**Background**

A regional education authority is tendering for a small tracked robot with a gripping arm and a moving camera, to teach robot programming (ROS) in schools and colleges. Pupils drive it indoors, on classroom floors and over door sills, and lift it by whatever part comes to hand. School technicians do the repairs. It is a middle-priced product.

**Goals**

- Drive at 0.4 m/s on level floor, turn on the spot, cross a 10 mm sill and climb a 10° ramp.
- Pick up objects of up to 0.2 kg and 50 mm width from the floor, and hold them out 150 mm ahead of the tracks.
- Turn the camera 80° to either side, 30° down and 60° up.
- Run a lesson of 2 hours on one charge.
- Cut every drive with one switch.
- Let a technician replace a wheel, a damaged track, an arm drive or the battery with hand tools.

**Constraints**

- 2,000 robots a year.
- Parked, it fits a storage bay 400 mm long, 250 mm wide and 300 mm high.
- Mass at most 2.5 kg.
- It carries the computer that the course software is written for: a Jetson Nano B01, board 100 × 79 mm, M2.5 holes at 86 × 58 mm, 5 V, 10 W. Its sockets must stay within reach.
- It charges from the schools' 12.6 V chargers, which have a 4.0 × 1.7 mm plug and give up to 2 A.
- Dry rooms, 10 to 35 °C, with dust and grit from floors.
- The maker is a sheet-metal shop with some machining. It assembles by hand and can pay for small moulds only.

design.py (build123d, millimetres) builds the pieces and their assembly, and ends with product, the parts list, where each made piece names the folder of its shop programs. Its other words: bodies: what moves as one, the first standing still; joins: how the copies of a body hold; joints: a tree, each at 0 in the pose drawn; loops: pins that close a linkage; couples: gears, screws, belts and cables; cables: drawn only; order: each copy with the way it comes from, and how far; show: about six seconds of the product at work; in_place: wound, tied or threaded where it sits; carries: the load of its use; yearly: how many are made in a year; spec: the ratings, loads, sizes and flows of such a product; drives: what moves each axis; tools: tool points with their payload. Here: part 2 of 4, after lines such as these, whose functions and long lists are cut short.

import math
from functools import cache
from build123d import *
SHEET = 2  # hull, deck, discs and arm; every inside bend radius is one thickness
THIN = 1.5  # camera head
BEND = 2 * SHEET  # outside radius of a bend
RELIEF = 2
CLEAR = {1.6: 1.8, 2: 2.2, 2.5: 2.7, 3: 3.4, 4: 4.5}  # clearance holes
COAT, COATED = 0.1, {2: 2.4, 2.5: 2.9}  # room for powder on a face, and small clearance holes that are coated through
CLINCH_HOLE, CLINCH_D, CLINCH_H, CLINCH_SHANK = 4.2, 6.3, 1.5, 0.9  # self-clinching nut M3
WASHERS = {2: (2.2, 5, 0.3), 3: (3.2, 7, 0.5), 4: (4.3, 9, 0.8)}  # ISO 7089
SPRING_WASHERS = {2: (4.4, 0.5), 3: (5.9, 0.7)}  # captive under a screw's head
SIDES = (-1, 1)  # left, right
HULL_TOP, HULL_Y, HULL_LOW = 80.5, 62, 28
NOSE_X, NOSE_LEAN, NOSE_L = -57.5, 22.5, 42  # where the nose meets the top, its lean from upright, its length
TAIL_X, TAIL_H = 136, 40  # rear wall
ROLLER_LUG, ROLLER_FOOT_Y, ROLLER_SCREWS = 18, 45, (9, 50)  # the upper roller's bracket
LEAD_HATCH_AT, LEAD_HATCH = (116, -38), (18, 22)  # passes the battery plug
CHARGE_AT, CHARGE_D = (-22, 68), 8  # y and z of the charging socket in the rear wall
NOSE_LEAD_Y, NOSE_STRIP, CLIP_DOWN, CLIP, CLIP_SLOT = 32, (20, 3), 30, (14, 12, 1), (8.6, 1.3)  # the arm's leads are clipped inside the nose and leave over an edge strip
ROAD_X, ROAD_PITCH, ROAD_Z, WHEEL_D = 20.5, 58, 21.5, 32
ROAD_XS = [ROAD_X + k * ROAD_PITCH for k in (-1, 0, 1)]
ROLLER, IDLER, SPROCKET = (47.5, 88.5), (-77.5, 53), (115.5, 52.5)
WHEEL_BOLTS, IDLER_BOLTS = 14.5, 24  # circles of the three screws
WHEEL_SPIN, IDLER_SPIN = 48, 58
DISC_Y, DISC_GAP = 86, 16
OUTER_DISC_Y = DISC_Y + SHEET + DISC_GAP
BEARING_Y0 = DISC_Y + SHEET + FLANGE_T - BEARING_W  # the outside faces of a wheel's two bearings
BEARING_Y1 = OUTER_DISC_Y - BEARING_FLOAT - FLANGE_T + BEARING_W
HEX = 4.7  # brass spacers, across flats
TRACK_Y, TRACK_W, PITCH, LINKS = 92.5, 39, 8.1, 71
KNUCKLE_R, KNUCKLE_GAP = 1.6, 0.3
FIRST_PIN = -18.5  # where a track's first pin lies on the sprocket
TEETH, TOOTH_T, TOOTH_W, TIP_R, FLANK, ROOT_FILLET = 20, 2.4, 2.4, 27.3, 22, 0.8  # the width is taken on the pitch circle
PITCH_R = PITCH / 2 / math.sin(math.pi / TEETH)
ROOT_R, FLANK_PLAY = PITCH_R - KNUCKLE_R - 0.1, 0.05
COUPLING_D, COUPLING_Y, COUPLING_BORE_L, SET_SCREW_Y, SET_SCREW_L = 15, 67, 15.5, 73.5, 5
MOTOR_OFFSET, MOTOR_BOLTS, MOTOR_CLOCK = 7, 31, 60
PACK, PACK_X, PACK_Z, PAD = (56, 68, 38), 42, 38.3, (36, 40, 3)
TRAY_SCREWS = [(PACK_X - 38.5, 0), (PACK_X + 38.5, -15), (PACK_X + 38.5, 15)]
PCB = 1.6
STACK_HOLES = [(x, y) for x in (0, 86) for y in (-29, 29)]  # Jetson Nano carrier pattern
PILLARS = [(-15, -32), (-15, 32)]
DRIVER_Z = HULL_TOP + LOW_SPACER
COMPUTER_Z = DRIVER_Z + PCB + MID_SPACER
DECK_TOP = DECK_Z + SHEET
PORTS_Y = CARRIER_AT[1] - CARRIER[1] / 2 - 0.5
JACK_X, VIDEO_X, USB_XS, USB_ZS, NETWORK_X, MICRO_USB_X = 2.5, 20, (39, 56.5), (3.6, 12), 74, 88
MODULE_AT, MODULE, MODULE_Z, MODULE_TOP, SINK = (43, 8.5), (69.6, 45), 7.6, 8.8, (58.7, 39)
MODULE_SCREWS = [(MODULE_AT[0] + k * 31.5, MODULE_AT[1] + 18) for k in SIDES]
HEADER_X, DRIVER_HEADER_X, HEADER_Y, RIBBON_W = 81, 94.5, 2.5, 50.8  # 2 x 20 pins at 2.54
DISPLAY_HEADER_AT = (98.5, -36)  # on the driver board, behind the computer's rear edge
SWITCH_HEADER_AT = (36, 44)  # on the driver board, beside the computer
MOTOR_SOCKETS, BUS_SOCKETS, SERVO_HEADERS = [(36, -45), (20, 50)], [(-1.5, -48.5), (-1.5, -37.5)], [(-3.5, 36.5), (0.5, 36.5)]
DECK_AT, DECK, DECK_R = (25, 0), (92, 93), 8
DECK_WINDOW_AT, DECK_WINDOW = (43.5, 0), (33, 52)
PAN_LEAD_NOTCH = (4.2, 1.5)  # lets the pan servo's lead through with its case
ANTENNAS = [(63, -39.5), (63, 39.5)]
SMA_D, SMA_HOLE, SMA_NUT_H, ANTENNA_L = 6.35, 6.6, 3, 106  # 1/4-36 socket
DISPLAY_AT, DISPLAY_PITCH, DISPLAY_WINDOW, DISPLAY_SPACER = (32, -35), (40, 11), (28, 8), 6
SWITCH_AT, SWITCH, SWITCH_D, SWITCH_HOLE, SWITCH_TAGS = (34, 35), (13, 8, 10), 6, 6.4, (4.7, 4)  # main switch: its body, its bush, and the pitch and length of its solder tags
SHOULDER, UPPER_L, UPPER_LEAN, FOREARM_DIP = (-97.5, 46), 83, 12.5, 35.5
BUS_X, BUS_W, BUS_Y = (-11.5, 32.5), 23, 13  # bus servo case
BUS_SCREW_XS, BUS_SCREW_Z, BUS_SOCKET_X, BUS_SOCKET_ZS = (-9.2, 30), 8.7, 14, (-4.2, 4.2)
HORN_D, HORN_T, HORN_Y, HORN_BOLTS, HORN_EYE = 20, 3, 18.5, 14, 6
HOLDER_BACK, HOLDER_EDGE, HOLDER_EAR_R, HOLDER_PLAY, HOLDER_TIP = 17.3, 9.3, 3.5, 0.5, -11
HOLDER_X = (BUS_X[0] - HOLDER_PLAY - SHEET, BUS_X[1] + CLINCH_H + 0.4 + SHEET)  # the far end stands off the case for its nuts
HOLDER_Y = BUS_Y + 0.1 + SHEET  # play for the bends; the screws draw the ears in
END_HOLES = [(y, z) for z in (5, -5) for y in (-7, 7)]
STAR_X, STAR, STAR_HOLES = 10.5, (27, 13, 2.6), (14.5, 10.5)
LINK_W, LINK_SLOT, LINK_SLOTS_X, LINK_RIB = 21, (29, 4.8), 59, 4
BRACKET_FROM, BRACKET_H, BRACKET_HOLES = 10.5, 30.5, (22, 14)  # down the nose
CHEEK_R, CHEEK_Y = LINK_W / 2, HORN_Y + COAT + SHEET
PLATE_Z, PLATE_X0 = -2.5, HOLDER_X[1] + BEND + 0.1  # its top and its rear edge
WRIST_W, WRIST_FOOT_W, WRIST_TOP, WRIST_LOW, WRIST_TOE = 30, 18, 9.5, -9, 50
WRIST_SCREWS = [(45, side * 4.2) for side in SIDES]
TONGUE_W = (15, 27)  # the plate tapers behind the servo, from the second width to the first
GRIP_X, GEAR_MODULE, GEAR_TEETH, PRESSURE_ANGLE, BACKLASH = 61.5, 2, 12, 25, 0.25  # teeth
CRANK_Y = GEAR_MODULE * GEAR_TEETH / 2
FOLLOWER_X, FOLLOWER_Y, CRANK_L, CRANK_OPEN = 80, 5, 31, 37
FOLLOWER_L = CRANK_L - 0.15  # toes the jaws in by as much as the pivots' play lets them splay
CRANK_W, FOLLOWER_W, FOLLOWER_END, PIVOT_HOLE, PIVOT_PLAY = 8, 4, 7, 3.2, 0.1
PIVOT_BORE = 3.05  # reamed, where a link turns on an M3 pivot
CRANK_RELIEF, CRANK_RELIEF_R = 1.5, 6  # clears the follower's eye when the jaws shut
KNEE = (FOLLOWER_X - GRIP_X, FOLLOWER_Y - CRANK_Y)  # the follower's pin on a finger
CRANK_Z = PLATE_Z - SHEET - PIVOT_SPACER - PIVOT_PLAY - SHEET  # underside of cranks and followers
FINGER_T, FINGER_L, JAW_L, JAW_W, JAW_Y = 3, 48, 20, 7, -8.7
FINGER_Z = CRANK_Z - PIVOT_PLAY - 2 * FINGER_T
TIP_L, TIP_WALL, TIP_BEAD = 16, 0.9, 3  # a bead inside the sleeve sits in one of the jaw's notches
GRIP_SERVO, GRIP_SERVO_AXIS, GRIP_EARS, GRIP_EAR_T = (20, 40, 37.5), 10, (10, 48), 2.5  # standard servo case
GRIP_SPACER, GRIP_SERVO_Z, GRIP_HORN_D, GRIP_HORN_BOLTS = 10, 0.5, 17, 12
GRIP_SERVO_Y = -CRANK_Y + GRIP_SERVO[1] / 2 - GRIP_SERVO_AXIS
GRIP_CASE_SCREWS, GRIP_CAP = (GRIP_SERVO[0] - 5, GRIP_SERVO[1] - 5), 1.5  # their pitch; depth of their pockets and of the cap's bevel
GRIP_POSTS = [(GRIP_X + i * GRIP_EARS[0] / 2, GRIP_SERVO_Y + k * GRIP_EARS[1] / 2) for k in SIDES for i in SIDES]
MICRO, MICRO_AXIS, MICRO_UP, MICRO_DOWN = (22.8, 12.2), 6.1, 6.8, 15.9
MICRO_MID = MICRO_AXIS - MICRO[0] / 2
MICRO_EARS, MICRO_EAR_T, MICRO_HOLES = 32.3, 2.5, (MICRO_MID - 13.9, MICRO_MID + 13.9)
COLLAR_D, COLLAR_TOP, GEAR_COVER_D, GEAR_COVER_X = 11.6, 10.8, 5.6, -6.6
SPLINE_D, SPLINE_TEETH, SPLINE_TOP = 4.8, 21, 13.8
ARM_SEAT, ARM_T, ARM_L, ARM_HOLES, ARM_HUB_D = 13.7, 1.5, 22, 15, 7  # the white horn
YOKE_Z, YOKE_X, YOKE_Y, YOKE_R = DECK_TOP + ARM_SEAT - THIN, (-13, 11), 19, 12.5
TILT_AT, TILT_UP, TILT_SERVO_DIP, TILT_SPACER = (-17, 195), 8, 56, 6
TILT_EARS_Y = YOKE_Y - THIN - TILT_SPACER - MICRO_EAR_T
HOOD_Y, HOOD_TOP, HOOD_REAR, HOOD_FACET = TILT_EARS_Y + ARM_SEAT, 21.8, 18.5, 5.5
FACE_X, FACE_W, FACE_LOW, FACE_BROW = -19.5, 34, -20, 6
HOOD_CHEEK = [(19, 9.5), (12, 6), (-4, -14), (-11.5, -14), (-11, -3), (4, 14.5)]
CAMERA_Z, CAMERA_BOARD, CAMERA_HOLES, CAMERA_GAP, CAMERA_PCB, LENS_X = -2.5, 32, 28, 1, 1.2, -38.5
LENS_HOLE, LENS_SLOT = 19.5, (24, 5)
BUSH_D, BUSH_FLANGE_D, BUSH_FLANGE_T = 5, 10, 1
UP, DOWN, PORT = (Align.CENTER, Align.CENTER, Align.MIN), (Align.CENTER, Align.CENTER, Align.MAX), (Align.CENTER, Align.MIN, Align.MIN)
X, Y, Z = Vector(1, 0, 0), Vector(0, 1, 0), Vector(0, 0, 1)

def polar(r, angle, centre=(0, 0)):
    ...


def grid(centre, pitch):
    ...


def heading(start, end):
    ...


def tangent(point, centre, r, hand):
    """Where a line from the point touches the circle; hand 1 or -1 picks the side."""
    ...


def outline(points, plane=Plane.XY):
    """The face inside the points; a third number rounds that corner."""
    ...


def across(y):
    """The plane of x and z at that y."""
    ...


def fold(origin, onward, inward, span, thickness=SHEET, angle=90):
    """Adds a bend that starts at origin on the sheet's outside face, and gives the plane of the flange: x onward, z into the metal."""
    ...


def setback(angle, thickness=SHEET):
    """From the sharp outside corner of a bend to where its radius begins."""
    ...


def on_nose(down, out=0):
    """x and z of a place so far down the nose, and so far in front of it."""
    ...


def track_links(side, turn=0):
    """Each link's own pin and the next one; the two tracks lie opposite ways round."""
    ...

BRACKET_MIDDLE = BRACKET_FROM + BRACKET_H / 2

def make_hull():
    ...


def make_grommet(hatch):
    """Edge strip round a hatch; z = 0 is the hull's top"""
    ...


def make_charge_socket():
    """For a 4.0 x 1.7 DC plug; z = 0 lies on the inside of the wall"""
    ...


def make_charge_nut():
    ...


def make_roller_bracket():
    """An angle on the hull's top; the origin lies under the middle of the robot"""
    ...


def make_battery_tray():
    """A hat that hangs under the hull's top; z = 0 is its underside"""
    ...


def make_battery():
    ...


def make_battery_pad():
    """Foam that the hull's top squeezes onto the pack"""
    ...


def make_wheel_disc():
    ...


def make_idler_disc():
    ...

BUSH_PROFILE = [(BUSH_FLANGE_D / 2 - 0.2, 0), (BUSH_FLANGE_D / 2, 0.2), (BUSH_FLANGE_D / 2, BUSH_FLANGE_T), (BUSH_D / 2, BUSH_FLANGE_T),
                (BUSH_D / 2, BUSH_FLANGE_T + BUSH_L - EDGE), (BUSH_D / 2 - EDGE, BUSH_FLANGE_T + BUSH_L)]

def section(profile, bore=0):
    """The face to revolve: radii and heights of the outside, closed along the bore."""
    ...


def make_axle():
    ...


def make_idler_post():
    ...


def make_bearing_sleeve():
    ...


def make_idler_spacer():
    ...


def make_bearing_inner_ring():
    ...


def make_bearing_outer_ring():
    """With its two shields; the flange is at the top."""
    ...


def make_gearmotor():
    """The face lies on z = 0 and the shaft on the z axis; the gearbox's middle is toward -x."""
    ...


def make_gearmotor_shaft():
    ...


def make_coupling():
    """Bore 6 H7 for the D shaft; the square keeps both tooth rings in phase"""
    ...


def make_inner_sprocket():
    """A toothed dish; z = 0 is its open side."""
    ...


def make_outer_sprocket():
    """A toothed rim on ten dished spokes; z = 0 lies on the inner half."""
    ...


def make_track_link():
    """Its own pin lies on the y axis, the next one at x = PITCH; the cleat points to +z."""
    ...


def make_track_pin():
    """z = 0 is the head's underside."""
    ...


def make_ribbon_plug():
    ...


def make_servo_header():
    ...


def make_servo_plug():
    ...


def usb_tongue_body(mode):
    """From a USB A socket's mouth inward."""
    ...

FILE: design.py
def make_computer_sockets():
    """The steel shells along the left edge: video, two USB stacks, network, micro USB. z = 0 is the carrier's top."""
    shells = [(VIDEO_X, 17, 18, 18), *[(x, 13.5, 17, 15.6) for x in USB_XS], (NETWORK_X, 16, 21, 13.5), (MICRO_USB_X, 7.6, 5.5, 2.8)]
    with BuildPart() as sockets:
        for x, *size in shells:
            with Locations((x, PORTS_Y, 0)):
                Box(*size, align=PORT)
        with Locations(((VIDEO_X + MICRO_USB_X) / 2, PORTS_Y + 2, 0)):
            Box(MICRO_USB_X - VIDEO_X, 2, 0.3, align=PORT)  # ground strip
        with BuildSketch(across(PORTS_Y)):
            with Locations((VIDEO_X, 3.6)):  # HDMI
                add(outline([(-7, 2.3), (-7, -0.8), (-5.2, -2.3), (5.2, -2.3), (7, -0.8), (7, 2.3)]))
            with Locations((VIDEO_X, 14.8)):  # DisplayPort
                add(outline([(-8, 2.4), (-8, -1), (-6.6, -2.4), (8, -2.4), (8, 2.4)]))
            with Locations(*[(x, z) for x in USB_XS for z in USB_ZS]):  # USB A
                Rectangle(12.5, 5.1)
            with Locations((NETWORK_X, 7.8)):  # RJ45
                Rectangle(12, 8.4)
                with Locations((0, -4.5)):
                    Rectangle(6, 4)
            with Locations((VIDEO_X, 4), (VIDEO_X, 15)):  # their tongues
                Rectangle(11, 1.2, mode=Mode.SUBTRACT)
        extrude(amount=9, dir=Y, mode=Mode.SUBTRACT)
        with BuildSketch(across(PORTS_Y)):
            with Locations((VIDEO_X, 9.3)):  # panel between the video sockets
                Rectangle(15.5, 3.5)
            with Locations((NETWORK_X, 1.9)), GridLocations(11, 0, 2, 1):  # network lamps
                Rectangle(2.8, 2)
        extrude(amount=0.5, dir=Y, mode=Mode.SUBTRACT)
        with BuildSketch(Plane.YZ.offset(VIDEO_X - shells[0][1] / 2)):  # windows and lances in the video shell's side
            with Locations((PORTS_Y + 6, 9.3)):
                Rectangle(9, 4.5)
            with Locations((PORTS_Y + 15.5, 14.5), (PORTS_Y + 15.5, 4)):
                Rectangle(1.5, 2.5)
        extrude(amount=0.4, mode=Mode.SUBTRACT)
        with Locations((VIDEO_X, PORTS_Y, shells[0][3])):  # lips round the mouths
            Box(12, 0.8, 1.2, align=PORT)
        with Locations(*[(x + k * (shells[1][1] / 2 + 0.3), PORTS_Y, z - 1.5) for x in USB_XS for z in USB_ZS for k in SIDES]):
            Box(0.8, 0.6, 3, align=PORT)
        with Locations(*[(x, PORTS_Y, z) for x in USB_XS for z in USB_ZS]):
            usb_tongue_body(Mode.SUBTRACT)
        with Locations((MICRO_USB_X, PORTS_Y, 0.5)):
            Box(6.9, 4, 1.8, align=PORT, mode=Mode.SUBTRACT)
    return sockets.part


def make_usb_tongue():
    with BuildPart() as tongue:
        usb_tongue_body(Mode.ADD)
    return tongue.part


def usb_nose():
    """The USB A shell of a plug, from the socket's mouth inward."""
    Box(12, 8.5, 4.5, align=(Align.CENTER, Align.MIN, Align.CENTER))
    usb_tongue_body(Mode.SUBTRACT)


def make_receiver():
    with BuildPart() as receiver:
        with BuildSketch(Plane.XZ):
            SlotOverall(16, 7.5)
        extrude(amount=9)
        fillet(receiver.edges().group_by(Axis.Y)[0], 2)
        usb_nose()
    return receiver.part


def make_camera_plug():
    """The camera's USB plug; its lead leaves upward"""
    with BuildPart() as plug:
        with BuildSketch(Plane.XZ):
            RectangleRounded(13.5, 6.5, 1.5)
        extrude(amount=5)
        usb_nose()
    return plug.part


def make_power_jack():
    with BuildPart() as jack:
        Box(9, 3.5, 11, align=PORT)
        with BuildSketch(Plane.XZ):
            Rectangle(9, 6.5, align=(Align.CENTER, Align.MIN))
            with Locations((0, 6.5)):
                Circle(4.2)
        extrude(amount=14, dir=Y)
        with BuildSketch(Plane.XZ):
            with Locations((0, 6.5)):
                Circle(3.1)
                Circle(1, mode=Mode.SUBTRACT)
        extrude(amount=9, dir=Y, mode=Mode.SUBTRACT)
    return jack.part


def make_computer_module():
    """The processor module in its socket, under its fanned heat sink, with the wireless card below it."""
    (x, y), base = MODULE_AT, MODULE_TOP
    sink_y = y + 3.5
    with BuildPart() as module:
        with Locations((x, y - MODULE[1] / 2 + 2, 0)):
            Box(MODULE[0], 6, base + 0.6, align=UP)
        with Locations((x, y, MODULE_Z)):
            Box(*MODULE, base - MODULE_Z, align=UP)
        with Locations(*MODULE_SCREWS):
            Cylinder(2.2, base, align=UP)
            with Locations((0, 0, base)):
                Hole(2 / 2, 5)
        with Locations((x - 16, y + 8, 0)):
            Box(30, 22, 4, align=UP)
        with BuildSketch(Plane.YZ.offset(x)):
            with Locations((sink_y, base)):
                Rectangle(SINK[1], 5.5, align=(Align.CENTER, Align.MIN))
            for k in range(-4, 5):
                with Locations((sink_y + k * 4.2, base + 4.5)):
                    Rectangle(1.3, 12 - k * k * 0.3, rotation=-k * 5, align=(Align.CENTER, Align.MIN))
        extrude(amount=SINK[0] / 2, both=True)
    return module.part


def make_camera_connector():
    with BuildPart() as connector:
        Box(4.5, 21, 4, align=UP)
        with Locations((0, 0, 4)):
            Box(5.5, 22, 1.5, align=UP)
        with Locations((-2.5, 0)), GridLocations(0, 1, 1, 15):  # solder tails
            Box(1.5, 0.4, 0.8, align=UP)
    return connector.part


def make_pin_header():
    with BuildPart() as header:
        Box(5, RIBBON_W, 2.5, align=UP)
        Box(2.54, RIBBON_W - 2.54, 8.5, align=UP)  # the two rows of pins
    return header.part


def make_deck():
    with BuildPart() as deck:
        with BuildSketch():
            with Locations(DECK_AT):
                RectangleRounded(*DECK, DECK_R)
            with Locations(DECK_WINDOW_AT):
                RectangleRounded(*DECK_WINDOW, 2, mode=Mode.SUBTRACT)
            with Locations(DISPLAY_AT):
                RectangleRounded(*DISPLAY_WINDOW, 1, mode=Mode.SUBTRACT)
                with GridLocations(*DISPLAY_PITCH, 2, 2):
                    Circle(COATED[2] / 2, mode=Mode.SUBTRACT)
            with Locations((0, -MICRO_MID)):  # micro servo window; it runs on into both screw holes
                Rectangle(MICRO[1] + 0.5, MICRO[0] + 0.5, mode=Mode.SUBTRACT)
                SlotCenterToCenter(MICRO_HOLES[1] - MICRO_HOLES[0], COATED[2], rotation=90, mode=Mode.SUBTRACT)
            with Locations((0, -MICRO_AXIS - 0.25)):
                Rectangle(PAN_LEAD_NOTCH[0], 2 * PAN_LEAD_NOTCH[1], mode=Mode.SUBTRACT)
            with Locations(*PILLARS):
                Circle(CLEAR[3] / 2, mode=Mode.SUBTRACT)
            with Locations(*STACK_HOLES[:2]):
                Circle(COATED[2.5] / 2, mode=Mode.SUBTRACT)
            with Locations(*ANTENNAS):
                Circle(SMA_HOLE / 2, mode=Mode.SUBTRACT)
            with Locations(SWITCH_AT):
                Circle(SWITCH_HOLE / 2, mode=Mode.SUBTRACT)
        extrude(amount=SHEET)
    return deck.part


def make_display():
    """The 0.91 inch OLED on its carrier; z = 0 is the carrier's top."""
    with BuildPart() as display:
        with BuildSketch():
            RectangleRounded(DISPLAY_PITCH[0] + 6, DISPLAY_PITCH[1] + 6, 2)
            with GridLocations(*DISPLAY_PITCH, 2, 2):
                Circle(CLEAR[2] / 2, mode=Mode.SUBTRACT)
        extrude(amount=-PCB)
        with Locations((15, 0, 0)):
            Box(2.5, 10, 3, align=UP)
        with Locations((0, 0, 3)):
            Box(35, 12, 1.2, align=UP)
            Box(30, 11.4, 2.6, align=UP)
        with Locations((-13, 0, -PCB), (12, 0, -PCB)):
            Box(5, 10, 3, align=DOWN)
    return display.part


def make_main_switch():
    """Toggle switch; z = 0 is the deck's underside."""
    with BuildPart() as switch:
        Box(*SWITCH, align=DOWN)
        Cylinder(SWITCH_D / 2, 8, align=UP)
        with Locations(Plane((0, 0, 6), z_dir=(0.13, 0, 1))):  # lever
            Cone(1, 1.3, 11, align=UP)
        with Locations((0, 0, -SWITCH[2])), GridLocations(SWITCH_TAGS[0], 0, 2, 1):
            Box(0.8, 2, SWITCH_TAGS[1], align=DOWN)
    return switch.part


def make_switch_nut():
    with BuildPart() as nut:
        with BuildSketch():
            RegularPolygon(4, 6, major_radius=False)
            Circle(SWITCH_D / 2, mode=Mode.SUBTRACT)
        extrude(amount=2)
    return nut.part


def make_antenna_socket():
    """RP-SMA bulkhead socket; z = 0 is the deck's underside."""
    with BuildPart() as socket:
        with BuildSketch():
            RegularPolygon(4, 6, major_radius=False)
        extrude(amount=-2.2)
        Cylinder(SMA_D / 2, 11, align=UP)
    return socket.part


def make_antenna_boot():
    with BuildPart() as boot:
        revolve(section([(1.3, -16), (1.5, -8), (2.1, -6), (2.1, 0)]), Axis.Z)
    return boot.part


def make_antenna_nut():
    with BuildPart() as nut:
        Cylinder(5, 0.7, align=UP)
        with BuildSketch():
            RegularPolygon(4, 6, major_radius=False)
        extrude(amount=SMA_NUT_H)
        Hole(SMA_D / 2)
    return nut.part


def make_antenna():
    groove = lambda z: [(3.9, z - 0.4), (3.6, z), (3.9, z + 0.4)]
    with BuildPart() as antenna:
        revolve(section([(4.4, 0), (4.9, 0.6), (4.9, 7.4), (4, 8), (4, 8.6), (4.7, 8.6), (4.7, 20.5), (3.5, 20.5), (3.5, 21.3), (4.6, 21.3), (4.6, 40.7), (4.4, 41), (4.6, 41.3),
                         (4, 62), *groove(95.5), *groove(97.5), (3.9, ANTENNA_L, 3.5)]), Axis.Z)
        with PolarLocations(5, 18):
            Box(0.8, 0.6, 7.4, align=UP, mode=Mode.SUBTRACT)
        with Locations(*[Plane((0, side * 4.2, 26), z_dir=Y * side) for side in SIDES]):  # hinge rivet
            Cylinder(1, 1, align=UP, mode=Mode.SUBTRACT)
        with Locations((4.5, 0, 21.3)):  # the notch that it folds through
            Box(3, 6, 9.5, align=UP, mode=Mode.SUBTRACT)
        Cylinder(SMA_D / 2, 7, align=UP, mode=Mode.SUBTRACT)
    return antenna.part


# ---------------------------------------------------------------- arm

def horn_holes(centre=(0, 0), start=0):
    return [polar(HORN_BOLTS / 2, start + 90 * k, centre) for k in range(4)]


BRACKET_FOOT = on_nose(BRACKET_MIDDLE)
BRACKET_AXIS = polar(math.dist(SHOULDER, BRACKET_FOOT), heading(BRACKET_FOOT, SHOULDER) + NOSE_LEAN)


def make_arm_bracket():
    """Its back lies on the nose at x = 0, with z up the nose."""
    y, h = CHEEK_Y, BRACKET_H / 2
    with BuildPart() as bracket:
        with BuildSketch(Plane.YZ):
            Rectangle(2 * (y - BEND), BRACKET_H)
            with GridLocations(*BRACKET_HOLES, 2, 2):
                Circle(CLEAR[3] / 2, mode=Mode.SUBTRACT)
        extrude(amount=-SHEET)
        for side in SIDES:
            fold((0, side * (y - BEND), 0), Y * side, -X, (-h, h))
            with BuildSketch(across(side * y)):
                add(outline([(-BEND, h), tangent((-BEND, h), BRACKET_AXIS, CHEEK_R, 1), BRACKET_AXIS, tangent((-BEND, -h), BRACKET_AXIS, CHEEK_R, -1), (-BEND, -h)]))
                with Locations(BRACKET_AXIS):
                    Circle(CHEEK_R)
                    Circle(HORN_EYE / 2, mode=Mode.SUBTRACT)
                with Locations(*horn_holes(BRACKET_AXIS, 2 * NOSE_LEAN)):
                    Circle(COATED[2] / 2, mode=Mode.SUBTRACT)
            extrude(amount=SHEET, dir=-Y * side)
    return bracket.part


def make_bus_servo_case():
    middle, length = sum(BUS_X) / 2, BUS_X[1] - BUS_X[0]
    with BuildPart() as case:
        with Locations((middle, 0, 0)):
            Box(length, 2 * BUS_Y, BUS_W)
        chamfer(case.edges().filter_by(Axis.X), 0.8)
        for y in (-7, 2, 9):  # seams between the shells
            with BuildSketch(across(y)), Locations((middle, 0)):
                Rectangle(length + 1, BUS_W + 1)
                Rectangle(length - 0.4, BUS_W - 0.4, mode=Mode.SUBTRACT)
            extrude(amount=0.25, mode=Mode.SUBTRACT)
        for side in SIDES:
            with BuildSketch(across(side * BUS_Y)):
                add(outline([(17.5, -7.5), (26, -7.5), (29.5, -4.5), (29.5, 4.5), (26, 7.5), (17.5, 7.5)]))
                with Locations(*[(x, -BUS_SCREW_Z) for x in BUS_SCREW_XS]):  # the two screws that stay in the case
                    Circle(1.9)
                    Circle(1.5, mode=Mode.SUBTRACT)
                    Rectangle(2, 0.5)
                    Rectangle(0.5, 2)
            extrude(amount=0.5, dir=-Y * side, mode=Mode.SUBTRACT)
            with Locations(*[Plane((x, side * BUS_Y, BUS_SCREW_Z), z_dir=Y * side) for x in BUS_SCREW_XS]):
                Hole(2 / 2, 6)
        with Locations((BUS_SOCKET_X, BUS_Y, 0)):
            Box(5, 8, 17, mode=Mode.SUBTRACT)
        with Locations(Plane.XZ):
            Cylinder(3.05, 2 * BUS_Y, mode=Mode.SUBTRACT)
    return case.part


def make_bus_servo_socket():
    """Two keyed three-way sockets side by side."""
    with BuildPart() as socket:
        with Locations((BUS_SOCKET_X, BUS_Y - 2, 0)):
            Box(5, 4, 17)
        with Locations(*[(0, 0, z) for z in BUS_SOCKET_ZS]):
            add(make_bus_servo_plug(), mode=Mode.SUBTRACT)
    return socket.part


def make_bus_servo_plug():
    with BuildPart() as plug:
        with BuildSketch(across(BUS_Y - 3)), Locations((BUS_SOCKET_X, 0)):
            Rectangle(3.2, 7)
            Rectangle(2.1, 2, align=(Align.MIN, Align.CENTER))  # key
        extrude(amount=3.6, dir=Y)
    return plug.part


def horn(side):
    """One of a bus servo's round horns, on the end of the shaft."""
    with Locations(Plane((0, side * HORN_Y, 0), x_dir=X, z_dir=Y * side)):
        Cylinder(HORN_D / 2, HORN_T, align=DOWN)
        Cylinder(4.5, HORN_Y - BUS_Y - 0.2, align=DOWN)
        Hole(HORN_EYE / 2, 2.5)
        with Locations((0, 0, -2.5)):  # the screw that holds it on
            add(make_pan_screw(2.5, 1))
        with PolarLocations(HORN_BOLTS / 2, 4):
            Hole(2 / 2, HORN_T)


def make_bus_servo_output():
    with BuildPart() as output:
        horn(-1)
        with Locations(Plane.XZ):
            Cylinder(3, 2 * (BUS_Y + 0.2))
    return output.part


def make_bus_servo_idle_horn():
    with BuildPart() as idle:
        horn(1)
    return idle.part


def make_servo_holder():
    y, shoulder = HOLDER_Y, HOLDER_BACK - BEND
    x0, x1, edge = HOLDER_X[0] + BEND, HOLDER_X[1] - BEND, y - BEND
    end_w, side_x = edge - 1, (x0 + 1, x1 - 1)
    with BuildPart() as holder:
        with BuildSketch(Plane.XY.offset(HOLDER_BACK)):
            with Locations(((x0 + x1) / 2, 0)):
                Rectangle(x1 - x0, 2 * end_w)
                Rectangle(side_x[1] - side_x[0], 2 * edge)
            with BuildSketch(mode=Mode.PRIVATE) as star:
                SlotOverall(STAR[0], STAR[2])
                SlotOverall(STAR[1], STAR[2], rotation=90)
                fillet(star.vertices().sort_by_distance((0, 0, 0))[:4], 3.7)
            with Locations((STAR_X, 0)):
                add(star.sketch, mode=Mode.SUBTRACT)
                with GridLocations(*STAR_HOLES, 2, 2):
                    Circle(CLEAR[2.5] / 2, mode=Mode.SUBTRACT)
        extrude(amount=-SHEET)
        for side, x in zip(SIDES, (x0, x1)):
            end = fold((x, 0, HOLDER_BACK), X * side, -Z, (-end_w, end_w))
            half = [(0, end_w), (1, end_w), (1 + BUS_Y - end_w, BUS_Y), (shoulder + 4, BUS_Y, 3), (shoulder - HOLDER_TIP, end_w - 0.5, 2)]
            extrude(outline(half + [(p[0], -p[1], *p[2:]) for p in half[::-1]], end), SHEET)
            fold((0, side * edge, HOLDER_BACK), Y * side, -Z, [side * v for v in side_x])
            with BuildSketch(across(side * y)):
                add(outline([(side_x[0], shoulder), (side_x[1], shoulder), (side_x[1], HOLDER_EDGE), (side_x[0], HOLDER_EDGE)]))
                with Locations(*[(v, BUS_SCREW_Z) for v in BUS_SCREW_XS]):
                    Circle(HOLDER_EAR_R)
                    Circle(CLEAR[2] / 2, mode=Mode.SUBTRACT)
                with Locations((sum(BUS_X) / 2, 0)):
                    Rectangle(BUS_X[1] - BUS_X[0], 2 * HOLDER_BACK, mode=Mode.INTERSECT)
            extrude(amount=SHEET, dir=-Y * side)
        with Locations(*[Plane((HOLDER_X[1], *hole), z_dir=X) for hole in END_HOLES]):
            Hole(CLINCH_HOLE / 2, SHEET)
    return holder.part


def make_upper_link():
    """A U whose base lies on the shoulder's holder and whose legs take the elbow's horns."""
    x, y, h = HOLDER_X[1], CHEEK_Y, LINK_W / 2
    x0, x1 = LINK_SLOTS_X - LINK_SLOT[0] / 2, LINK_SLOTS_X + LINK_SLOT[0] / 2
    with BuildPart() as link:
        with BuildSketch(Plane.YZ.offset(x)):
            Rectangle(2 * (y - BEND), LINK_W)
            with Locations(*END_HOLES):
                Circle(CLEAR[3] / 2, mode=Mode.SUBTRACT)
        extrude(amount=SHEET)
        for side in SIDES:
            fold((x, side * (y - BEND), 0), Y * side, X, (-h, h))
            with BuildSketch(across(side * y)):
                add(outline([(x + BEND, -h), (UPPER_L, -h), (UPPER_L, h), (x + BEND, h)]))
                with Locations((UPPER_L, 0)):
                    Circle(h)
                    Circle(HORN_EYE / 2, mode=Mode.SUBTRACT)
                with Locations(*horn_holes((UPPER_L, 0))):
                    Circle(COATED[2] / 2, mode=Mode.SUBTRACT)
                for k in SIDES:
                    z0, z1 = k * LINK_RIB / 2, k * (LINK_RIB / 2 + LINK_SLOT[1])
                    add(outline([(x0, z0, 0.5), (x1, z0, 0.5), (x1, z1, 3.5), (x0, z1, 3.5)]), mode=Mode.SUBTRACT)
            extrude(amount=SHEET, dir=-Y * side)
    return link.part


def make_wrist_bracket():
    """A wall on the elbow's holder, with a foot bent out of it for the gripper plate's tongue."""
    x, z, half, narrow = HOLDER_X[1], PLATE_Z - 2 * SHEET, WRIST_W / 2, WRIST_FOOT_W / 2
    wing = [(narrow, z + BEND), (narrow, z + BEND + 1), (narrow + RELIEF, z + BEND + 1), (narrow + RELIEF, WRIST_LOW, 1), (half, WRIST_LOW, 2), (half, WRIST_TOP, 2)]
    with BuildPart() as bracket:
        with BuildSketch(Plane.YZ.offset(x)):
            add(outline(wing + [(-p[0], *p[1:]) for p in wing[::-1]]))
            with Locations(*END_HOLES[:2]):
                Circle(CLEAR[3] / 2, mode=Mode.SUBTRACT)
        extrude(amount=SHEET)
        foot, toe = fold((x, 0, z + BEND), -Z, X, (-narrow, narrow)), WRIST_TOE - x - BEND
        extrude(outline([(0, -narrow), (toe, -narrow, 2), (toe, narrow, 2), (0, narrow)], foot), SHEET)
        with Locations(*[(*p, z + SHEET) for p in WRIST_SCREWS]):
            Hole(CLINCH_HOLE / 2, SHEET)
    return bracket.part


def make_gripper_plate():
    y0, y1 = (GRIP_SERVO_Y + k * (GRIP_EARS[1] / 2 + 4) for k in SIDES)
    rear, front, nose = GRIP_X - GRIP_SERVO[0] / 2, GRIP_X + GRIP_SERVO[0] / 2, FOLLOWER_X + 4.5
    tip, root = (width / 2 for width in TONGUE_W)
    with BuildPart() as plate:
        with BuildSketch():
            add(outline([(PLATE_X0, -tip, 1.5), (rear - 1, -root, 2), (rear - 1, y0, 3), (front, y0, 3), (front, -15, 3), (nose, -FOLLOWER_Y - 3, 3),
                         (nose, FOLLOWER_Y + 3, 3), (front, 15, 3), (front, y1, 3), (rear, y1, 3), (rear, root, 2), (PLATE_X0, tip, 1.5)]))
            with Locations((GRIP_X, -CRANK_Y)):
                Circle(GRIP_HORN_D / 2 + 0.5, mode=Mode.SUBTRACT)
            with Locations(*WRIST_SCREWS, *GRIP_POSTS):
                Circle(CLEAR[3] / 2, mode=Mode.SUBTRACT)
            with Locations((GRIP_X, CRANK_Y), *[(FOLLOWER_X, side * FOLLOWER_Y) for side in SIDES]):
                Circle(PIVOT_BORE / 2, mode=Mode.SUBTRACT)
        extrude(amount=SHEET)
    return plate.part


GRIP_EAR_Z = PLATE_Z + GRIP_SPACER


def make_grip_servo_case():
    """Head down; z = 0 is the face that the shaft leaves, and the shaft is on the z axis."""
    (w, length, h), y, ear = GRIP_SERVO, GRIP_SERVO_Y + CRANK_Y, GRIP_EAR_Z - GRIP_SERVO_Z
    with BuildPart() as case:
        with BuildSketch(Plane.XY.offset(ear)), Locations((0, y)):
            RectangleRounded(w, length, 1)
        extrude(amount=h - ear)
        cap = case.faces().sort_by(Axis.Z)[-1]
        chamfer(cap.edges(), 0.8, GRIP_CAP, reference=cap)
        near, far = y - length / 2, y + length / 2
        extrude(outline([(-w / 2, near, 8), (w / 2, near, 8), (w / 2, far, 1), (-w / 2, far, 1)]), ear)  # gear cover, round about the shaft
        with BuildSketch(Plane.XY.offset(ear)), Locations((0, y)):
            RectangleRounded(w - 1.5, GRIP_EARS[1] + 7, 2)
            with GridLocations(*GRIP_EARS, 2, 2):
                Circle(CLEAR[3] / 2, mode=Mode.SUBTRACT)
        extrude(amount=GRIP_EAR_T)
        for z in (15, h - 4):  # seams between the shells
            with BuildSketch(Plane.XY.offset(z)), Locations((0, y)):
                Rectangle(w + 1, length + 1)
                RectangleRounded(w - 0.4, length - 0.4, 1, mode=Mode.SUBTRACT)
            extrude(amount=0.25, mode=Mode.SUBTRACT)
        with BuildSketch(Plane.XY.offset(h)):
            with Locations(*grid((0, y), [pitch + 2 for pitch in GRIP_CASE_SCREWS])):  # corner pockets of the case screws
                RectangleRounded(7, 7, 2.5)
            with Locations((0, y + 8)):
                Rectangle(9, 5)
            with Locations((0, y - 11)):
                Circle(0.8)
        extrude(amount=-GRIP_CAP, mode=Mode.SUBTRACT)
        with Locations(*[(*p, h - GRIP_CAP) for p in grid((0, y), GRIP_CASE_SCREWS)]):
            Hole(2 / 2, 26)
        with Locations((0, y + length / 2, h - 4.5)):
            Box(7, 2, 3.5)  # grommet of the lead
        Cylinder(3.05, 3, align=UP, mode=Mode.SUBTRACT)
    return case.part

def make_grip_servo_output():
    face = CRANK_Z + SHEET - GRIP_SERVO_Z
    with BuildPart() as output:
        revolve(section([(GRIP_HORN_D / 2, face), (GRIP_HORN_D / 2, face + HORN_T), (4.5, face + HORN_T), (4.5, -0.3), (3, -0.3), (3, 2.9)]), Axis.Z)
        with Locations((0, 0, face)), PolarLocations(GRIP_HORN_BOLTS / 2, 4, 45):
            Cylinder(2 / 2, HORN_T, align=UP, mode=Mode.SUBTRACT)
    return output.part


def crank_outline(first_tooth, count):
    """An arm along x and a sector of involute teeth, counted clockwise from first_tooth."""
    pitch_r = GEAR_MODULE * GEAR_TEETH / 2
    base, tip, root = pitch_r * math.cos(math.radians(PRESSURE_ANGLE)), pitch_r + GEAR_MODULE, pitch_r - 1.25 * GEAR_MODULE
    involute = lambda r: math.degrees(math.tan(a := math.acos(base / r)) - a)
    half = lambda r: 90 / GEAR_TEETH - math.degrees(BACKLASH / 4 / pitch_r) + involute(pitch_r) - involute(r)
    radii = (base, (base + tip) / 2, tip)
    with BuildSketch() as crank:
        Circle(root)
        with Locations((CRANK_L / 2, 0)):
            SlotCenterToCenter(CRANK_L, CRANK_W)
        with Locations((KNEE[0], CRANK_RELIEF - CRANK_W / 2 - CRANK_RELIEF_R)):
            Circle(CRANK_RELIEF_R, mode=Mode.SUBTRACT)
        for k in range(count):
            middle = first_tooth - k * 360 / GEAR_TEETH
            with BuildLine():
                left, right = (ThreePointArc(*[polar(r, middle + side * half(r)) for r in radii]) for side in SIDES)
                Line(left @ 1, right @ 1)
                Polyline(left @ 0, polar(root - 1, middle - half(base)), polar(root - 1, middle + half(base)), right @ 0)
            make_face()
        with Locations((CRANK_L, 0)):
            Circle(PIVOT_BORE / 2, mode=Mode.SUBTRACT)
    return crank.sketch


def make_drive_crank():
    with BuildPart() as crank:
        extrude(crank_outline(-60, 6), SHEET)
        with Locations((0, 0, SHEET)):
            Hole(HORN_EYE / 2)
            with PolarLocations(GRIP_HORN_BOLTS / 2, 4, 45):
                Hole(CLEAR[2] / 2)
    return crank.part


def make_idle_crank():
    with BuildPart() as crank:
        extrude(crank_outline(-75, 5), SHEET)
        with Locations((0, 0, SHEET)):
            Hole(PIVOT_BORE / 2)
    return crank.part


def make_follower():
    with BuildPart() as follower:
        with BuildSketch():
            Rectangle(FOLLOWER_L, FOLLOWER_W, align=(Align.MIN, Align.CENTER))
            with Locations((0, 0), (FOLLOWER_L, 0)):
                Circle(FOLLOWER_END / 2)
                Circle(PIVOT_BORE / 2, mode=Mode.SUBTRACT)
        extrude(amount=SHEET)
    return follower.part


BEAD = [(TIP_BEAD - 0.9, 0), (TIP_BEAD, 0.6), (TIP_BEAD + 0.9, 0)]


def finger_plate(hole):
    """The crank's pin is at the origin; the jaw faces -y."""
    back, face, heel = JAW_Y + JAW_W / 2, JAW_Y - JAW_W / 2, FINGER_L - JAW_L
    grip = [p for k in range(3) for p in ((heel + 1.2 * k + 0.6, face), (heel + 1.2 * k + 1.2, face + 0.5))]
    with BuildPart() as finger:
        with BuildSketch():
            add(outline([(-3, 6, 3.5), (KNEE[0] + 2, KNEE[1] + 3.4, 8), (FINGER_L - TIP_L, back), (FINGER_L, back, 2), (FINGER_L, face, 1),
                         *[(FINGER_L - TIP_L + x, face + y) for x, y in BEAD[::-1]], (FINGER_L - TIP_L, face),
                         *grip[::-1], (heel - 1, face + 1.4), (KNEE[0] - 2, KNEE[1] - 3.6, 8), (-6, -2.5, 3.5)]))
            with Locations((0, 0), KNEE):
                Circle(hole / 2, mode=Mode.SUBTRACT)
        extrude(amount=FINGER_T)
    return finger.part


def make_lower_finger_plate():
    return finger_plate(PIVOT_HOLE)


def make_upper_finger_plate():
    """Tapped M3, so that the pivots draw the lower plate onto it"""
    return finger_plate(3)


TIP_POCKET = (TIP_L, JAW_W - 0.1, 2 * FINGER_T - 0.1)  # a little under the jaw's size, so that it grips


def make_tip_sleeve():
    """Its mouth is at z = 0."""
    with BuildPart() as sleeve:
        for rise, inset, radius in ((0, 0, 1.9), (1.6, 0.6, 2.2), (2.8, 2.2, 1.5)):  # the domed tip
            with BuildSketch(Plane.XY.offset(TIP_L + rise)):
                RectangleRounded(*[size + 2 * (TIP_WALL - inset) for size in TIP_POCKET[1:]], radius)
        loft()
        extrude(sleeve.faces().sort_by(Axis.Z)[0], TIP_L)
        Box(*TIP_POCKET[1:], TIP_L, align=UP, mode=Mode.SUBTRACT)
        extrude(outline([(depth - JAW_W / 2, z) for z, depth in BEAD], Plane.XZ), FINGER_T, both=True)
    return sleeve.part


# ---------------------------------------------------------------- camera head

def make_micro_servo_case():
    with BuildPart() as case:
        with BuildSketch(Plane.XY.offset(-MICRO_DOWN)), Locations((MICRO_MID, 0)):
            RectangleRounded(*MICRO, 0.6)
        extrude(amount=MICRO_DOWN + MICRO_UP)
        with BuildSketch(Plane.XY.offset(-10)), Locations((MICRO_MID, 0)):  # seam above the floor
            Rectangle(MICRO[0] + 1, MICRO[1] + 1)
            Rectangle(MICRO[0] - 0.5, MICRO[1] - 0.5, mode=Mode.SUBTRACT)
        extrude(amount=0.25, mode=Mode.SUBTRACT)
        with BuildSketch():
            with Locations((MICRO_MID, 0)):
                RectangleRounded(MICRO_EARS, MICRO[1], 1)
            with Locations(*[(x, 0) for x in MICRO_HOLES]):
                Circle(2.1 / 2, mode=Mode.SUBTRACT)
            with Locations((MICRO_MID, 0)), GridLocations(MICRO_EARS, 0, 2, 1):  # each hole is slit to the ear's end
                Rectangle(4, 1, mode=Mode.SUBTRACT)
        extrude(amount=MICRO_EAR_T)
        Cylinder(COLLAR_D / 2, COLLAR_TOP, align=UP)
        with Locations((GEAR_COVER_X, 0)):
            Cylinder(GEAR_COVER_D / 2, COLLAR_TOP, align=UP)
        with Locations((0, 0, COLLAR_TOP)):
            Hole(SPLINE_D / 2 + 0.05, 2)
    return case.part


def spline(z):
    """The 21-tooth spline of a micro servo."""
    return outline([polar(SPLINE_D / 2 - k % 2 * 0.25, k * 180 / SPLINE_TEETH) for k in range(2 * SPLINE_TEETH)], Plane.XY.offset(z))


def make_micro_servo_output():
    with BuildPart() as output:
        with Locations((0, 0, COLLAR_TOP)):
            Cylinder(SPLINE_D / 2, 1.9, align=DOWN)
        extrude(spline(COLLAR_TOP), SPLINE_TOP - COLLAR_TOP)
        with Locations((0, 0, SPLINE_TOP)):
            Hole(2 / 2, 4.2)
    return output.part


def make_micro_horn():
    with BuildPart() as arm:
        with BuildSketch(Plane.XY.offset(ARM_SEAT)):
            SlotOverall(ARM_L, 5)
            with GridLocations(ARM_HOLES, 0, 2, 1):
                Circle(CLEAR[1.6] / 2, mode=Mode.SUBTRACT)
        extrude(amount=ARM_T)
        revolve(section([(ARM_HUB_D / 2, COLLAR_TOP + 0.3), (ARM_HUB_D / 2, ARM_SEAT + ARM_T)]), Axis.Z)
        extrude(spline(COLLAR_TOP), SPLINE_TOP - COLLAR_TOP, mode=Mode.SUBTRACT)
        Hole(CLEAR[2] / 2)
    return arm.part


def horn_seat(angle):
    """The holes of a sheet that a white horn is screwed to."""
    Circle(ARM_HUB_D / 2 + 0.15, mode=Mode.SUBTRACT)
    with PolarLocations(ARM_HOLES / 2, 2, angle):
        Circle(1.6 / 2, mode=Mode.SUBTRACT)


def make_yoke():
    """z = 0 is its underside, on the pan axis."""
    axis, edge, low = (TILT_AT[0], TILT_AT[1] - YOKE_Z), YOKE_Y - 2 * THIN, 2 * THIN
    front, rear = ((x, low) for x in YOKE_X)
    along = lambda x: polar(-x, -TILT_SERVO_DIP, axis)
    with BuildPart() as yoke:
        with BuildSketch():
            with Locations((sum(YOKE_X) / 2, 0)):
                Rectangle(YOKE_X[1] - YOKE_X[0], 2 * edge)
            horn_seat(0)
        extrude(amount=THIN)
        for side in SIDES:
            fold((0, side * edge, 0), Y * side, Z, [-side * x for x in YOKE_X], THIN)
            with BuildSketch(across(side * YOKE_Y)):
                add(outline([front, rear, tangent(rear, axis, YOKE_R, 1), axis, tangent(front, axis, YOKE_R, -1)]))
                with Locations(axis):
                    Circle(YOKE_R)
                    Circle(CLEAR[2.5] / 2 if side < 0 else COLLAR_D / 2 + 0.2, mode=Mode.SUBTRACT)
                if side > 0:  # the tilt servo's top looks through the right cheek
                    with Locations(along(GEAR_COVER_X)):
                        Circle(GEAR_COVER_D / 2 + 0.3, mode=Mode.SUBTRACT)
                    with Locations(*map(along, MICRO_HOLES)):
                        Circle(CLEAR[2] / 2, mode=Mode.SUBTRACT)
            extrude(amount=THIN, dir=-Y * side)
    return yoke.part


HOOD_HORN_ANGLE = 50


def make_camera_hood():
    """Face, brow, roof and two cheeks in one sheet, about the tilt axis."""
    back, half = setback(45, THIN), FACE_W / 2
    roof_x, roof_y, cheek_z = FACE_X + FACE_BROW + back, HOOD_Y - HOOD_FACET - back, HOOD_TOP - HOOD_FACET - back
    brow_w, facet_l, wing_x, root_x = roof_y - 0.5, HOOD_FACET * math.sqrt(2) - 2 * back, roof_x + THIN, HOOD_CHEEK[-1][0]
    with BuildPart() as hood:
        with BuildSketch(Plane.XY.offset(HOOD_TOP)):
            add(outline([(roof_x, -brow_w), (wing_x, -brow_w), (wing_x, -roof_y), (HOOD_REAR, -roof_y), (HOOD_REAR, roof_y), (wing_x, roof_y), (wing_x, brow_w), (roof_x, brow_w)]))
        extrude(amount=-THIN)
        brow = fold((roof_x, 0, HOOD_TOP), -X, -Z, (-brow_w, brow_w), THIN, 45)
        brow_l = FACE_BROW * math.sqrt(2) - 2 * back
        extrude(outline([(0, -brow_w), (brow_l, -half), (brow_l, half), (0, brow_w)], brow), THIN)
        fold(brow.from_local_coords((brow_l, 0)), brow.x_dir, brow.z_dir, (-half, half), THIN, 45)
        with BuildSketch(Plane.YZ.offset(FACE_X)):
            top = HOOD_TOP - FACE_BROW - back
            add(outline([(-half, top), (-half, FACE_LOW, 3), (half, FACE_LOW, 3), (half, top)]))
            with Locations((0, CAMERA_Z)):
                Circle(LENS_HOLE / 2, mode=Mode.SUBTRACT)
                RectangleRounded(*LENS_SLOT, 1, mode=Mode.SUBTRACT)
                with GridLocations(CAMERA_HOLES, CAMERA_HOLES, 2, 2):
                    Circle(CLEAR[2] / 2, mode=Mode.SUBTRACT)
        extrude(amount=THIN)
        for side in SIDES:
            facet = fold((0, side * roof_y, HOOD_TOP), Y * side, -Z, (side * wing_x, side * HOOD_REAR), THIN, 45)
            extrude(outline([(0, side * wing_x), (facet_l, side * root_x), (facet_l, side * HOOD_REAR), (0, side * HOOD_REAR)], facet), THIN)
            fold(facet.from_local_coords((facet_l, 0)), facet.x_dir, facet.z_dir, (side * root_x, side * HOOD_REAR), THIN, 45)
            with BuildSketch(across(side * HOOD_Y)):
                add(outline([(root_x, cheek_z), (HOOD_REAR, cheek_z), *[(*p, 1) for p in HOOD_CHEEK[:-1]]]))
                if side > 0:
                    horn_seat(HOOD_HORN_ANGLE)
                else:
                    Circle(BUSH_D / 2 + 0.1, mode=Mode.SUBTRACT)
            extrude(amount=THIN, dir=-Y * side)
    return hood.part


def make_tilt_bush():
    with BuildPart() as bush:
        revolve(section(BUSH_PROFILE, CLEAR[2.5]), Axis.Z)
    return bush.part


LENS_L = FACE_X + THIN + CAMERA_GAP - LENS_X


def make_camera():
    """z = 0 is the front of its board; the M12 lens looks along z."""
    with BuildPart() as camera:
        with BuildSketch():
            RectangleRounded(CAMERA_BOARD, CAMERA_BOARD, 1.5)
            with GridLocations(CAMERA_HOLES, CAMERA_HOLES, 2, 2):
                Circle(CLEAR[2] / 2, mode=Mode.SUBTRACT)
        extrude(amount=-CAMERA_PCB)
        with BuildSketch():
            RectangleRounded(14, 14, 1.5)
            SlotOverall(LENS_SLOT[0] - 2, LENS_SLOT[1] - 1)
        extrude(amount=4)
        revolve(section([(7, 4), (7, 12), (6, 12), (6, 17), (7, 17.6), (7, LENS_L - 0.3), (6.7, LENS_L)]), Axis.Z)
        with Locations((0, 0, 7)), PolarLocations(7.2, 20):  # flutes of the lock ring
            Cylinder(0.6, 5, align=UP, mode=Mode.SUBTRACT)
        with Locations((0, 0, LENS_L)):
            Hole(5.3, 1.5)
        with Locations((0, 10, -CAMERA_PCB)):
            Box(9, 4, 2.8, align=DOWN)  # four-way socket
    return camera.part


def make_lens():
    with BuildPart() as lens:
        with Locations((0, 0, LENS_L - 1.5)):
            Cylinder(5.3, 1.2, align=UP)
        chamfer(lens.edges().group_by(Axis.Z)[-1], 0.6)
    return lens.part


# ---------------------------------------------------------------- standard parts

PAN_HEADS = {1.6: (3.2, 1.3), 2: (4, 1.6), 2.5: (5, 2.1), 3: (5.6, 2.4), 4: (8, 3.1)}  # ISO 7045
BUTTON_HEADS = {2.5: (4.7, 1.4, 1.5), 3: (5.7, 1.65, 2)}  # ISO 7380
NUTS = {2: (4, 1.6), 2.5: (5, 2), 3: (5.5, 2.4)}  # ISO 4032


def shank(d, length):
    return [(0.38 * d, -length), (d / 2, 0.12 * d - length), (d / 2, 0)]


@cache
def make_pan_screw(d, length):
    head, h = PAN_HEADS[d]
    with BuildPart() as screw:
        revolve(section([*shank(d, length), (head / 2, 0), (head / 2, 0.45 * h), (0.43 * head, 0.78 * h), (0.29 * head, h)]), Axis.Z)
        for plane in (Plane.XZ, Plane.YZ):
            extrude(outline([(-0.27 * head, h), (-0.1 * head, 0.35 * h), (0.1 * head, 0.35 * h), (0.27 * head, h)], plane), 0.06 * head, both=True, mode=Mode.SUBTRACT)
    return screw.part


def washer_stack(d, flat):
    return SPRING_WASHERS[d][1] + flat * WASHERS[d][2]


@cache
def make_washer_screw(d, length, flat=False):
    """A pan head screw with a captive spring washer, and a flat one if asked for; z = 0 bears on the work."""
    outside, thickness = SPRING_WASHERS[d]
    with BuildPart() as screw:
        with Locations((0, 0, washer_stack(d, flat))):
            Cylinder(outside / 2, thickness, align=DOWN)
            Box(outside, 0.1 * d, thickness, align=(Align.MIN, Align.CENTER, Align.MAX), mode=Mode.SUBTRACT)
            add(make_pan_screw(d, length))
        if flat:
            Cylinder(WASHERS[d][1] / 2, WASHERS[d][2], align=UP)
    return screw.part


def make_tension_screw():
    """The serrated collar spans the slot, and keeps the screw from turning with the post. It is drawn smooth"""
    with BuildPart() as screw:
        add(make_pan_screw(4, 8))
        Cylinder(10 / 2, 0.9, align=UP)
    return screw.part


def make_root_screw():
    """ISO 4017 M4 x 8"""
    width, h = 7, 2.8
    with BuildPart() as screw:
        with BuildSketch():
            RegularPolygon(width / 2, 6, major_radius=False)
        extrude(amount=h)
        revolve(section([(width / 2, 0), (0.59 * width, 0.18 * h), (0.59 * width, 0.82 * h), (width / 2, h)]), Axis.Z, mode=Mode.INTERSECT)
        revolve(section(shank(4, 8)), Axis.Z)
    return screw.part


@cache
def make_button_screw(d, length):
    head, h, key = BUTTON_HEADS[d]
    with BuildPart() as screw:
        revolve(section([*shank(d, length), (head / 2, 0), (head / 2, 0.15 * h), (0.45 * head, 0.4 * h), (0.22 * head, h)]), Axis.Z)
        with BuildSketch(Plane.XY.offset(h)):
            RegularPolygon(key / 2, 6, major_radius=False)
        extrude(amount=-0.7 * h, mode=Mode.SUBTRACT)
    return screw.part


def make_set_screw():
    with BuildPart() as screw:
        revolve(section(shank(4, SET_SCREW_L)), Axis.Z)
        with BuildSketch():
            RegularPolygon(1, 6, major_radius=False)
        extrude(amount=-1.5, mode=Mode.SUBTRACT)
    return screw.part


@cache
def make_nut(d, nylon=False):
    flats, h = NUTS[d]
    with BuildPart() as nut:
        with BuildSketch():
            RegularPolygon(flats / 2, 6, major_radius=False)
        extrude(amount=h)
        revolve(section([(flats / 2, 0), (0.59 * flats, 0.15 * h), (0.59 * flats, 0.85 * h), (flats / 2, h)], d), Axis.Z, mode=Mode.INTERSECT)
        if nylon:
            revolve(section([(2.6, h), (2.6, h + 1), (2.2, h + 1.6)], d), Axis.Z)
    return nut.part


@cache
def make_clinch_nut():
    with BuildPart() as nut:
        revolve(section([(CLINCH_HOLE / 2, -CLINCH_SHANK), (CLINCH_HOLE / 2, 0), (CLINCH_D / 2, 0), (CLINCH_D / 2, CLINCH_H)], 3), Axis.Z)
    return nut.part


@cache
def make_ring(bore, outside, height):
    """A washer, shim or round spacer."""
    with BuildPart() as ring:
        Cylinder(outside / 2, height, align=UP)
        Hole(bore / 2)
    return ring.part


def spacer_depth(d, length):
    return min(length / 2, 3 * d)


@cache
def make_spacer(d, length, stud=0):
    """A brass hexagon spacer, tapped at both ends or with a stud at the lower one."""
    with BuildPart() as spacer:
        with BuildSketch():
            RegularPolygon((HEX if d > 2 else 3.2) / 2, 6, major_radius=False, rotation=30)
        extrude(amount=length)
        with Locations((0, 0, length)):
            Cylinder(d / 2, spacer_depth(d, length), align=DOWN, mode=Mode.SUBTRACT)
        if stud:
            Cylinder(d / 2, stud, align=DOWN)
        else:
            Cylinder(d / 2, spacer_depth(d, length), align=UP, mode=Mode.SUBTRACT)
    return spacer.part


# ---------------------------------------------------------------- places

def at(origin, z_dir=Z, x_dir=None):
    return Plane(origin, x_dir=x_dir, z_dir=z_dir).location


def outward(centre, side, y=0, spin=0):
    """On an axis across the robot, with z pointing out on that side."""
    x, z = polar(1, spin)
    return at((centre[0], side * y, centre[1]), Y * side, (x, 0, z))


def link_frame(centre, angle):
    """An arm link that points at that angle in the side view."""
    (x, z), (nx, nz) = polar(1, angle), polar(1, angle - 90)
    return at((centre[0], 0, centre[1]), (nx, 0, nz), (x, 0, z))


def link_places(side):
    return [at((a[0], side * TRACK_Y, a[1]), Vector(b[0] - a[0], 0, b[1] - a[1]).cross(Y * side), (b[0] - a[0], 0, b[1] - a[1])) for a, b in track_links(side)]


def follower_angle():
    """Closes the triangle of the follower, the finger and the way from the follower's pivot to the crank's end."""
    pivot, end = (FOLLOWER_X, FOLLOWER_Y), polar(CRANK_L, CRANK_OPEN, (GRIP_X, CRANK_Y))
    span = math.dist(pivot, end)
    return heading(pivot, end) - math.degrees(math.acos((span ** 2 + FOLLOWER_L ** 2 - math.hypot(*KNEE) ** 2) / (2 * span * FOLLOWER_L)))


FLIP = Rot(180, 0, 0)
TOOTH_LEAD = math.degrees(math.asin((KNUCKLE_R + FLANK_PLAY + TOOTH_W / 2 * math.cos(math.radians(FLANK))) / PITCH_R + math.sin(math.radians(FLANK)))) - FLANK
SPROCKET_SPIN = FIRST_PIN + TOOTH_LEAD  # each tooth lies against the knuckle below it
LINK_PLACES = [place for side in SIDES for place in link_places(side)]
SMALL_WHEELS = [outward(centre, side, 0, WHEEL_SPIN) for side in SIDES for centre in (*[(x, ROAD_Z) for x in ROAD_XS], ROLLER)]
IDLERS = [outward(IDLER, side, 0, IDLER_SPIN) for side in SIDES]
WHEELS = SMALL_WHEELS + IDLERS
DISC_PLACES = [Pos(0, 0, DISC_Y), Pos(0, 0, OUTER_DISC_Y + SHEET) * FLIP]
WHEEL_POSTS = [wheel * Rot(0, 0, 120 * k) * Pos((IDLER_BOLTS if wheel in IDLERS else WHEEL_BOLTS) / 2, 0, 0) for wheel in WHEELS for k in range(3)]
BEARINGS = [wheel * place for wheel in WHEELS for place in (Pos(0, 0, BEARING_Y0), Pos(0, 0, BEARING_Y1) * FLIP)]
ROLLER_BRACKETS = [Pos(ROLLER[0], 0, HULL_TOP) * Rot(0, 0, 90 - 90 * side) for side in SIDES]
ROLLER_FIXINGS = [place * Pos(k * ROLLER_SCREWS[0] / 2, ROLLER_SCREWS[1]) for place in ROLLER_BRACKETS for k in SIDES]
CHARGE_PORT = at((TAIL_X - SHEET, *CHARGE_AT), X)
MOTORS = [outward(SPROCKET, side, HULL_Y - SHEET, MOTOR_CLOCK) for side in SIDES]
SPROCKETS = [outward(SPROCKET, side, 0, SPROCKET_SPIN) for side in SIDES]

BRACKET = Pos(BRACKET_FOOT[0], 0, BRACKET_FOOT[1]) * Rot(0, NOSE_LEAN, 0)
NOSE_EDGE = BRACKET * Pos(0, NOSE_LEAD_Y, BRACKET_MIDDLE - NOSE_L)
ELBOW = polar(UPPER_L, 90 - UPPER_LEAN, SHOULDER)
UPPER_ARM, FOREARM = link_frame(SHOULDER, 90 - UPPER_LEAN), link_frame(ELBOW, 180 + FOREARM_DIP)
BUS_OUTPUTS = [link_frame(SHOULDER, NOSE_LEAN), link_frame(ELBOW, 90 - UPPER_LEAN)]
SHOULDER_SCREWS, ELBOW_SCREWS = ([output * at((x, side * CHEEK_Y, z), Y * side) for side in SIDES for x, z in horn_holes()] for output in BUS_OUTPUTS)
HOLDER_SCREWS = [link * at((x, side * HOLDER_Y, BUS_SCREW_Z), Y * side) for link in (UPPER_ARM, FOREARM) for side in SIDES for x in BUS_SCREW_XS]
BRACKET_SCREWS = [BRACKET * at((-SHEET, y, z), -X) for y, z in grid((0, 0), BRACKET_HOLES)]
END_SCREWS = [link * at((HOLDER_X[1] + SHEET, *hole), X) for link, holes in ((UPPER_ARM, END_HOLES), (FOREARM, END_HOLES[:2])) for hole in holes]

GRIP_SERVO_PLACE = FOREARM * Pos(GRIP_X, -CRANK_Y, GRIP_SERVO_Z)
CRANK_ENDS = [polar(CRANK_L, side * CRANK_OPEN, (GRIP_X, side * CRANK_Y)) for side in SIDES]
FOLLOWER_OPEN = follower_angle()
FOLLOWER_ENDS = [polar(FOLLOWER_L, side * FOLLOWER_OPEN, (FOLLOWER_X, side * FOLLOWER_Y)) for side in SIDES]
TOE_IN = Rot(0, 0, heading(CRANK_ENDS[1], FOLLOWER_ENDS[1]) - heading((0, 0), KNEE))
DRIVE_CRANK = FOREARM * Pos(GRIP_X, -CRANK_Y, CRANK_Z + SHEET) * FLIP * Rot(0, 0, CRANK_OPEN)
FINGERS = [FOREARM * Pos(*CRANK_ENDS[0], FINGER_Z + 2 * FINGER_T) * FLIP * TOE_IN, FOREARM * Pos(*CRANK_ENDS[1], FINGER_Z) * TOE_IN]
FINGER_PINS = [p for pair in zip(CRANK_ENDS, FOLLOWER_ENDS) for p in pair]
PLATE_PINS = [(FOLLOWER_X, side * FOLLOWER_Y) for side in SIDES]

PAN_SERVO = at((0, 0, DECK_TOP), Z, -Y)
TILT_SERVO = outward(TILT_AT, 1, TILT_EARS_Y, 180 - TILT_SERVO_DIP)
HOOD = Pos(TILT_AT[0], 0, TILT_AT[1]) * Rot(0, TILT_UP, 0)
MICRO_OUTPUTS = [Pos(0, 0, DECK_TOP), outward(TILT_AT, 1, TILT_EARS_Y, HOOD_HORN_ANGLE - TILT_UP)]
CAMERA = HOOD * at((FACE_X + THIN + CAMERA_GAP, 0, CAMERA_Z), -X, -Y)
CAMERA_PINS = grid((0, 0), (CAMERA_HOLES, CAMERA_HOLES))
CARRIER_TOP = Pos(0, 0, COMPUTER_Z + PCB)
DRIVER_TOP = Pos(0, 0, DRIVER_Z + PCB)
MOTOR_PORTS, SERVO_PORTS = ([DRIVER_TOP * Pos(*p) for p in places] for places in (MOTOR_SOCKETS, SERVO_HEADERS))
*BUS_PORTS, DISPLAY_PORT = (DRIVER_TOP * Pos(*p) * Rot(0, 0, -90) for p in (*BUS_SOCKETS, DISPLAY_HEADER_AT))
SWITCH_PORT = DRIVER_TOP * Pos(*SWITCH_HEADER_AT)
BUS_SERVO_PLUGS = [UPPER_ARM * Pos(0, 0, BUS_SOCKET_ZS[0]), *[FOREARM * Pos(0, 0, z) for z in BUS_SOCKET_ZS]]
DISPLAY_PINS = grid(DISPLAY_AT, DISPLAY_PITCH)

if __name__ == "__main__":
    wheel_disc, idler_disc, axle, idler_post = make_wheel_disc(), make_idler_disc(), make_axle(), make_idler_post()
    root_screw, tension_screw = make_root_screw(), make_tension_screw()
    inner_ring, outer_ring, bearing_sleeve, idler_spacer = make_bearing_inner_ring(), make_bearing_outer_ring(), make_bearing_sleeve(), make_idler_spacer()
    gearmotor, gearmotor_shaft, coupling, set_screw = make_gearmotor(), make_gearmotor_shaft(), make_coupling(), make_set_screw()
    inner_sprocket, outer_sprocket, track_link, track_pin = make_inner_sprocket(), make_outer_sprocket(), make_track_link(), make_track_pin()
    usb_tongue, camera_connector, ribbon_plug = make_usb_tongue(), make_camera_connector(), make_ribbon_plug()
    roller_bracket, servo_header, servo_plug, bus_servo_plug = make_roller_bracket(), make_servo_header(), make_servo_plug(), make_bus_servo_plug()
    antenna, antenna_socket, antenna_boot, antenna_nut = make_antenna(), make_antenna_socket(), make_antenna_boot(), make_antenna_nut()
    bus_case, bus_socket, bus_output, idle_horn = make_bus_servo_case(), make_bus_servo_socket(), make_bus_servo_output(), make_bus_servo_idle_horn()
    servo_holder, follower, tip_sleeve = make_servo_holder(), make_follower(), make_tip_sleeve()
    lower_finger_plate, upper_finger_plate = make_lower_finger_plate(), make_upper_finger_plate()
    micro_case, micro_output, micro_horn = make_micro_servo_case(), make_micro_servo_output(), make_micro_horn()
    assembly = Compound(children=[
        Location() * make_hull(),  # Hull-1
        Pos(PACK_X, 0, PACK_Z - SHEET) * make_battery_tray(),  # Battery tray-1
        Pos(PACK_X, 0, PACK_Z) * make_battery(),  # Battery-1
        Pos(PACK_X, 0, PACK_Z + PACK[2]) * make_battery_pad(),  # Battery pad-1
        *[Pos(*p, HULL_TOP) * make_washer_screw(3, 10) for p in TRAY_SCREWS],  # Tray screw
        *[Pos(*p, HULL_TOP - 2 * SHEET) * FLIP * make_nut(3, True) for p in TRAY_SCREWS],  # Tray nut
        CHARGE_PORT * make_charge_socket(),  # Charge socket-1
        CHARGE_PORT * Pos(0, 0, SHEET) * make_charge_nut(),  # Charge nut-1
        Pos(*LEAD_HATCH_AT, HULL_TOP) * make_grommet(LEAD_HATCH),  # Battery lead grommet-1
